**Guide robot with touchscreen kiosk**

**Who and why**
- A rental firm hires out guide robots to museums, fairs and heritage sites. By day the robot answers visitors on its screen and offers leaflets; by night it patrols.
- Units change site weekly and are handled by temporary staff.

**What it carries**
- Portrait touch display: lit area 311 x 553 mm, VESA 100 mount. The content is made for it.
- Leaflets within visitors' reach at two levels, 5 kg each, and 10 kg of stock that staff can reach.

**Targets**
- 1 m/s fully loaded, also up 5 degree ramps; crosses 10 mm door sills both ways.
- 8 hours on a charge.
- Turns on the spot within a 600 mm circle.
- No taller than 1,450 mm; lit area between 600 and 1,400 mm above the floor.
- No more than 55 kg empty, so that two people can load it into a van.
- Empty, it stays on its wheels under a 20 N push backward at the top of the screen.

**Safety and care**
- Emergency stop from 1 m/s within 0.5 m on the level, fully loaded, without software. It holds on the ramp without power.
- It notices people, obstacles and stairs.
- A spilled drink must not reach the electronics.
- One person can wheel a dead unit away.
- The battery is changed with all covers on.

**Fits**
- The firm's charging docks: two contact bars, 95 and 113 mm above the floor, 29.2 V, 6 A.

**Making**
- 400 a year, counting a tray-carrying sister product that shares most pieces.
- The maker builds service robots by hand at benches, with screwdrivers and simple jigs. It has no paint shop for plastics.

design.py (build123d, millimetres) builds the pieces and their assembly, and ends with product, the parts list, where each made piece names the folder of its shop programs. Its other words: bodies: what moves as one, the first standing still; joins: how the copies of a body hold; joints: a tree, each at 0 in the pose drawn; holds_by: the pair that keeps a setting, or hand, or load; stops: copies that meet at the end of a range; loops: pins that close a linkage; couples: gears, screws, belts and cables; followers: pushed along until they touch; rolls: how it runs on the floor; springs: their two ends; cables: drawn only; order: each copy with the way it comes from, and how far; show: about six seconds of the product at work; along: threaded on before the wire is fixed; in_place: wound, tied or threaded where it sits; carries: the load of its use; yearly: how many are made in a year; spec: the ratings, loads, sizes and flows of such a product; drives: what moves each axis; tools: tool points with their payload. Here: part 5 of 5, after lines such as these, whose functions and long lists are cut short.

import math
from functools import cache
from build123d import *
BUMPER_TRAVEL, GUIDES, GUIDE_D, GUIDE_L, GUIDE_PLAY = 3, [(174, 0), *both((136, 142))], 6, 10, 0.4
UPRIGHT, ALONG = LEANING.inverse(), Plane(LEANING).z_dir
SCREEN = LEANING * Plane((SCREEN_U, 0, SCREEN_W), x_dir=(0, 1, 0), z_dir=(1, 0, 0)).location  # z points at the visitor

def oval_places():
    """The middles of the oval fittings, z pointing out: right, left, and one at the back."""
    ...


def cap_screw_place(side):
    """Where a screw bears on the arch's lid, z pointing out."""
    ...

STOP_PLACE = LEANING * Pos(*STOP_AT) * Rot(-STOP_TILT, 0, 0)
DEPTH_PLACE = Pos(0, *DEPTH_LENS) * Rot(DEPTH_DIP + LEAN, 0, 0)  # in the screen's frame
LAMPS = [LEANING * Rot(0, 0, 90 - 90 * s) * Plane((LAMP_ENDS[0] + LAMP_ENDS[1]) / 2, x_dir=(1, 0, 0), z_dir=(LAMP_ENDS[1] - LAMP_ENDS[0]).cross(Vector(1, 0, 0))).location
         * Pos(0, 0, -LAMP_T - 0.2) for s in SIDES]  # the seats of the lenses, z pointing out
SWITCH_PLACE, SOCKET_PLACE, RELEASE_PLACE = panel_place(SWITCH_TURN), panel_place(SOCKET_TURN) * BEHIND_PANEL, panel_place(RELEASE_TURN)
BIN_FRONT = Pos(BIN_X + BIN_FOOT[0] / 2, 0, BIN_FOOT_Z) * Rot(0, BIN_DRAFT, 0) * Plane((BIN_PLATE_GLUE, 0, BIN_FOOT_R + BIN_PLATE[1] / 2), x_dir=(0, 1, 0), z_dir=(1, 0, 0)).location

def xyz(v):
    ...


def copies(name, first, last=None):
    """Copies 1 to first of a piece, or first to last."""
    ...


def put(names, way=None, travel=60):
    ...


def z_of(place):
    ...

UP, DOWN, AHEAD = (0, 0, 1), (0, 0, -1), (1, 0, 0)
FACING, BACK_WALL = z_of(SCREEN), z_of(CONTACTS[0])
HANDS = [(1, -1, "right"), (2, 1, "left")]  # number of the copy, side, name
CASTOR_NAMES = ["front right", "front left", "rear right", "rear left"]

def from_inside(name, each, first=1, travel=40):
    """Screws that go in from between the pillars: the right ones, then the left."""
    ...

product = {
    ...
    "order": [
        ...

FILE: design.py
        put(copies("Guide screw", 3), DOWN, 30), put(copies("Guide nut", 3), UP, 15),
        *[put([f"Bumper switch-{k}", f"Switch plunger-{k}", f"Switch terminals-{k}"], DOWN, 30) for k in (1, 2)], put(copies("Switch screw", 4), DOWN, 35),
        put("Skirt-1", DOWN, 75), put(copies("Skirt screw", 6), UP, 25),
        {"group": "shell", "steps": [
            put("Base shell-1"), *[put(f"Ultrasonic sensor-{k}", z_of(place), 15) for k, place in enumerate(oval_places(), 1)], put(copies("Dock contact", 2), BACK_WALL, 15), put(copies("Contact sleeve", 4), -BACK_WALL, 15),
            *[put([f"Ring terminal-{k}", f"Terminal sleeve-{k}"], -BACK_WALL, 10) for k in (1, 2)], put(copies("Contact washer", 4), -BACK_WALL, 10), put(copies("Contact screw", 4), -BACK_WALL, 20),
            put("Main switch-1", z_of(SWITCH_PLACE), 45), put("Switch nut-1", -z_of(SWITCH_PLACE), 40), put(["Charge socket-1", "Socket insert-1", "Socket pins-1"], -z_of(SOCKET_PLACE), 25),
            put("Socket nut-1", z_of(SOCKET_PLACE), 20), put(["Brake release barrel-1", "Brake release handle-1"], z_of(RELEASE_PLACE), 55), put("Brake release nut-1", -z_of(RELEASE_PLACE), 50)]},
        put("@shell", UP, 130), put(copies("Lug screw", 6), UP, 90),
        {"group": "deck", "steps": [
            put("Base deck-1"), put(copies("Grommet", 3), UP, 15), put(copies("Gap post", 3), UP, 10), put(copies("Post screw", 3), DOWN, 25),
            put(["Laser scanner-1", "Servo driver-1", "Fan-1"], UP, 50), put(copies("Board screw", 4) + copies("Deck screw", 4) + copies("Fan screw", 4), UP, 45)]},
        put("@deck", UP, 30), put(copies("Spacer screw", 7, 14), UP, 50),
        {"group": "top", "steps": [put("Base top-1"), put("LED strip-1", DOWN, 30), put("Strip lens-1", AHEAD, 80)]}, put("@top", UP, 75), put(copies("Deck screw", 5, 12), UP, 45),
        {"group": "body frame", "steps": [
            put("Upper deck-1"), put(copies("Gusset", 2), UP, 10), put("Upright frame-1", ALONG, 40), *from_inside("Weld nut", 5, travel=10), put(copies("Cable clip", 8), -FACING, 10),
            put(copies("Standoff", 8), DOWN, 15), put(copies("Grommet", 4, 6), DOWN, 15), put("Motion computer-1", DOWN, 20), put(copies("Deck screw", 13, 16), DOWN, 35),
            put(["Power board-1", "Control board-1"], UP, 50), put(copies("Board screw", 5, 12), UP, 45), *[put(f"Lamp board-{k}", (0, s, 0), 10) for k, s, hand in HANDS],
            put(copies("Well post", 4), UP, 20), put(copies("Well post screw", 4), DOWN, 20), put("Lower body-1", -ALONG, 320), put(copies("Lug screw", 7, 12), DOWN, 12),
            *[put(f"Lamp lens-{k}", z_of(place), 10) for k, place in enumerate(LAMPS, 1)]]},
        put("@body frame", UP, 30), put(copies("Post screw", 4, 6), UP, 25),
        put("Well liner-1", ALONG, 850), put(copies("Blanking plug", 2), ALONG, 15),
        {"group": "hatch", "steps": [put("Hatch lid-1"), put("Hatch gasket-1", DOWN, 10)]}, put("@hatch", UP, 300),
        {"group": "bin", "steps": [put("Well bin-1"), put("Bin plate-1", z_of(BIN_FRONT), 10)]}, put("@bin", UP, 300), put(copies("Bin screw", 4), UP, 30),
        *[step for k, s, hand in HANDS for step in (put(f"{hand.capitalize()} pillar liner-1", (0, -s, 0), 40), put(f"Tray rail-{k}", (0, -s, 0), 20), put(f"{hand.capitalize()} pillar cover-1", (0, s, 0), 30))],
        *from_inside("Rail screw", 5, travel=15), *from_inside("Cover screw", 2),
        {"group": "hood", "steps": [put("Hood-1"), put(["Emergency stop button-1", "Emergency stop head-1"], z_of(STOP_PLACE), 30), put("Emergency stop nut-1", -z_of(STOP_PLACE), 40),
                                    put("Emergency stop contacts-1", -z_of(STOP_PLACE), 40)]},
        put("Hood liner-1", ALONG, 130), *from_inside("Arch screw", 2, travel=15), put("@hood", ALONG, 140), put(copies("Trim screw", 2), -ALONG, 50), put("Hood cap-1", ALONG, 100),
        *[put(f"Trim screw-{k + 2}", z_of(cap_screw_place(s)), 20) for k, s, hand in HANDS],
        {"put": ["Front piping-1"], "in_place": "threaded"}, {"put": ["Rear piping-1"], "in_place": "threaded"},  # each cord is pressed into its seam bit by bit
        put("Tray-2", FACING, 250), put("Tray-1", FACING, 250), *from_inside("Tray screw", 4, travel=12),
        {"group": "screen", "steps": [
            put("Screen housing-1"), put("Glass seat-1", FACING, 15), put("Glass tape-1", FACING, 10),
            {"group": "depth camera", "steps": [put("Camera wedge-1"), put("Depth camera-1", z_of(SCREEN * DEPTH_PLACE), 10), put(copies("Wedge screw", 2), -z_of(SCREEN * DEPTH_PLACE), 20)]},
            *[put(name, FACING, 50) for name in ("@depth camera", "Face camera-1", "Patrol camera-1")], put(copies("Camera screw", 4) + copies("Housing screw", 2), -FACING, 12),
            put(["Touch display-1", "Touch glass-1", "Camera windows-1"], FACING, 50),
            {"group": "carrier", "steps": [put("Screen carrier-1"), put(copies("Clinch nut", 8), FACING, 10)]}, put("@carrier", -FACING, 10), put(copies("Display screw", 6), -FACING, 15)]},
        put("@screen", FACING, 120), *from_inside("Carrier screw", 3, travel=12),
        {"group": "rear box", "steps": [put("Rear box-1"), put(["Interface computer-1", "5G terminal-1"], FACING, 150), put(copies("Unit screw", 8), FACING, 150)]}, put("@rear box", -FACING, 100),
        {"group": "speaker box", "steps": [put("Speaker box-1"), put(copies("Loudspeaker", 2), FACING, 125), put(copies("Unit screw", 9, 12), FACING, 125)]}, put("@speaker box", -FACING, 100),
        put(copies("Box screw", 8), -FACING, 15),
        {"group": "battery", "steps": [put("Battery cradle-1"), put("Battery-1", UP, 60)]}, put("@battery", DOWN, 150), put(copies("Cradle screw", 4), DOWN, 70),
    ],
    "show": [
        {"light": True, "seconds": 0.4},
        {"move": {"roll": 900}, "seconds": 2.3},
        {"move": {"bumper": BUMPER_TRAVEL}, "seconds": 0.3},
        {"move": {"bumper": 0, **{f"{name} swivel": 180 for name in CASTOR_NAMES}}, "seconds": 0.7},
        {"move": {"roll": 0}, "seconds": 2.3},
    ],
    "spec": {"grams": 45000, "size": [None, None, 1300], "volts": 25.6, "watts": 85, "run_hours": 8,
             "loads": [{"on": "Touch display-1", "newtons": 20, "way": xyz(-FACING)}]},
}
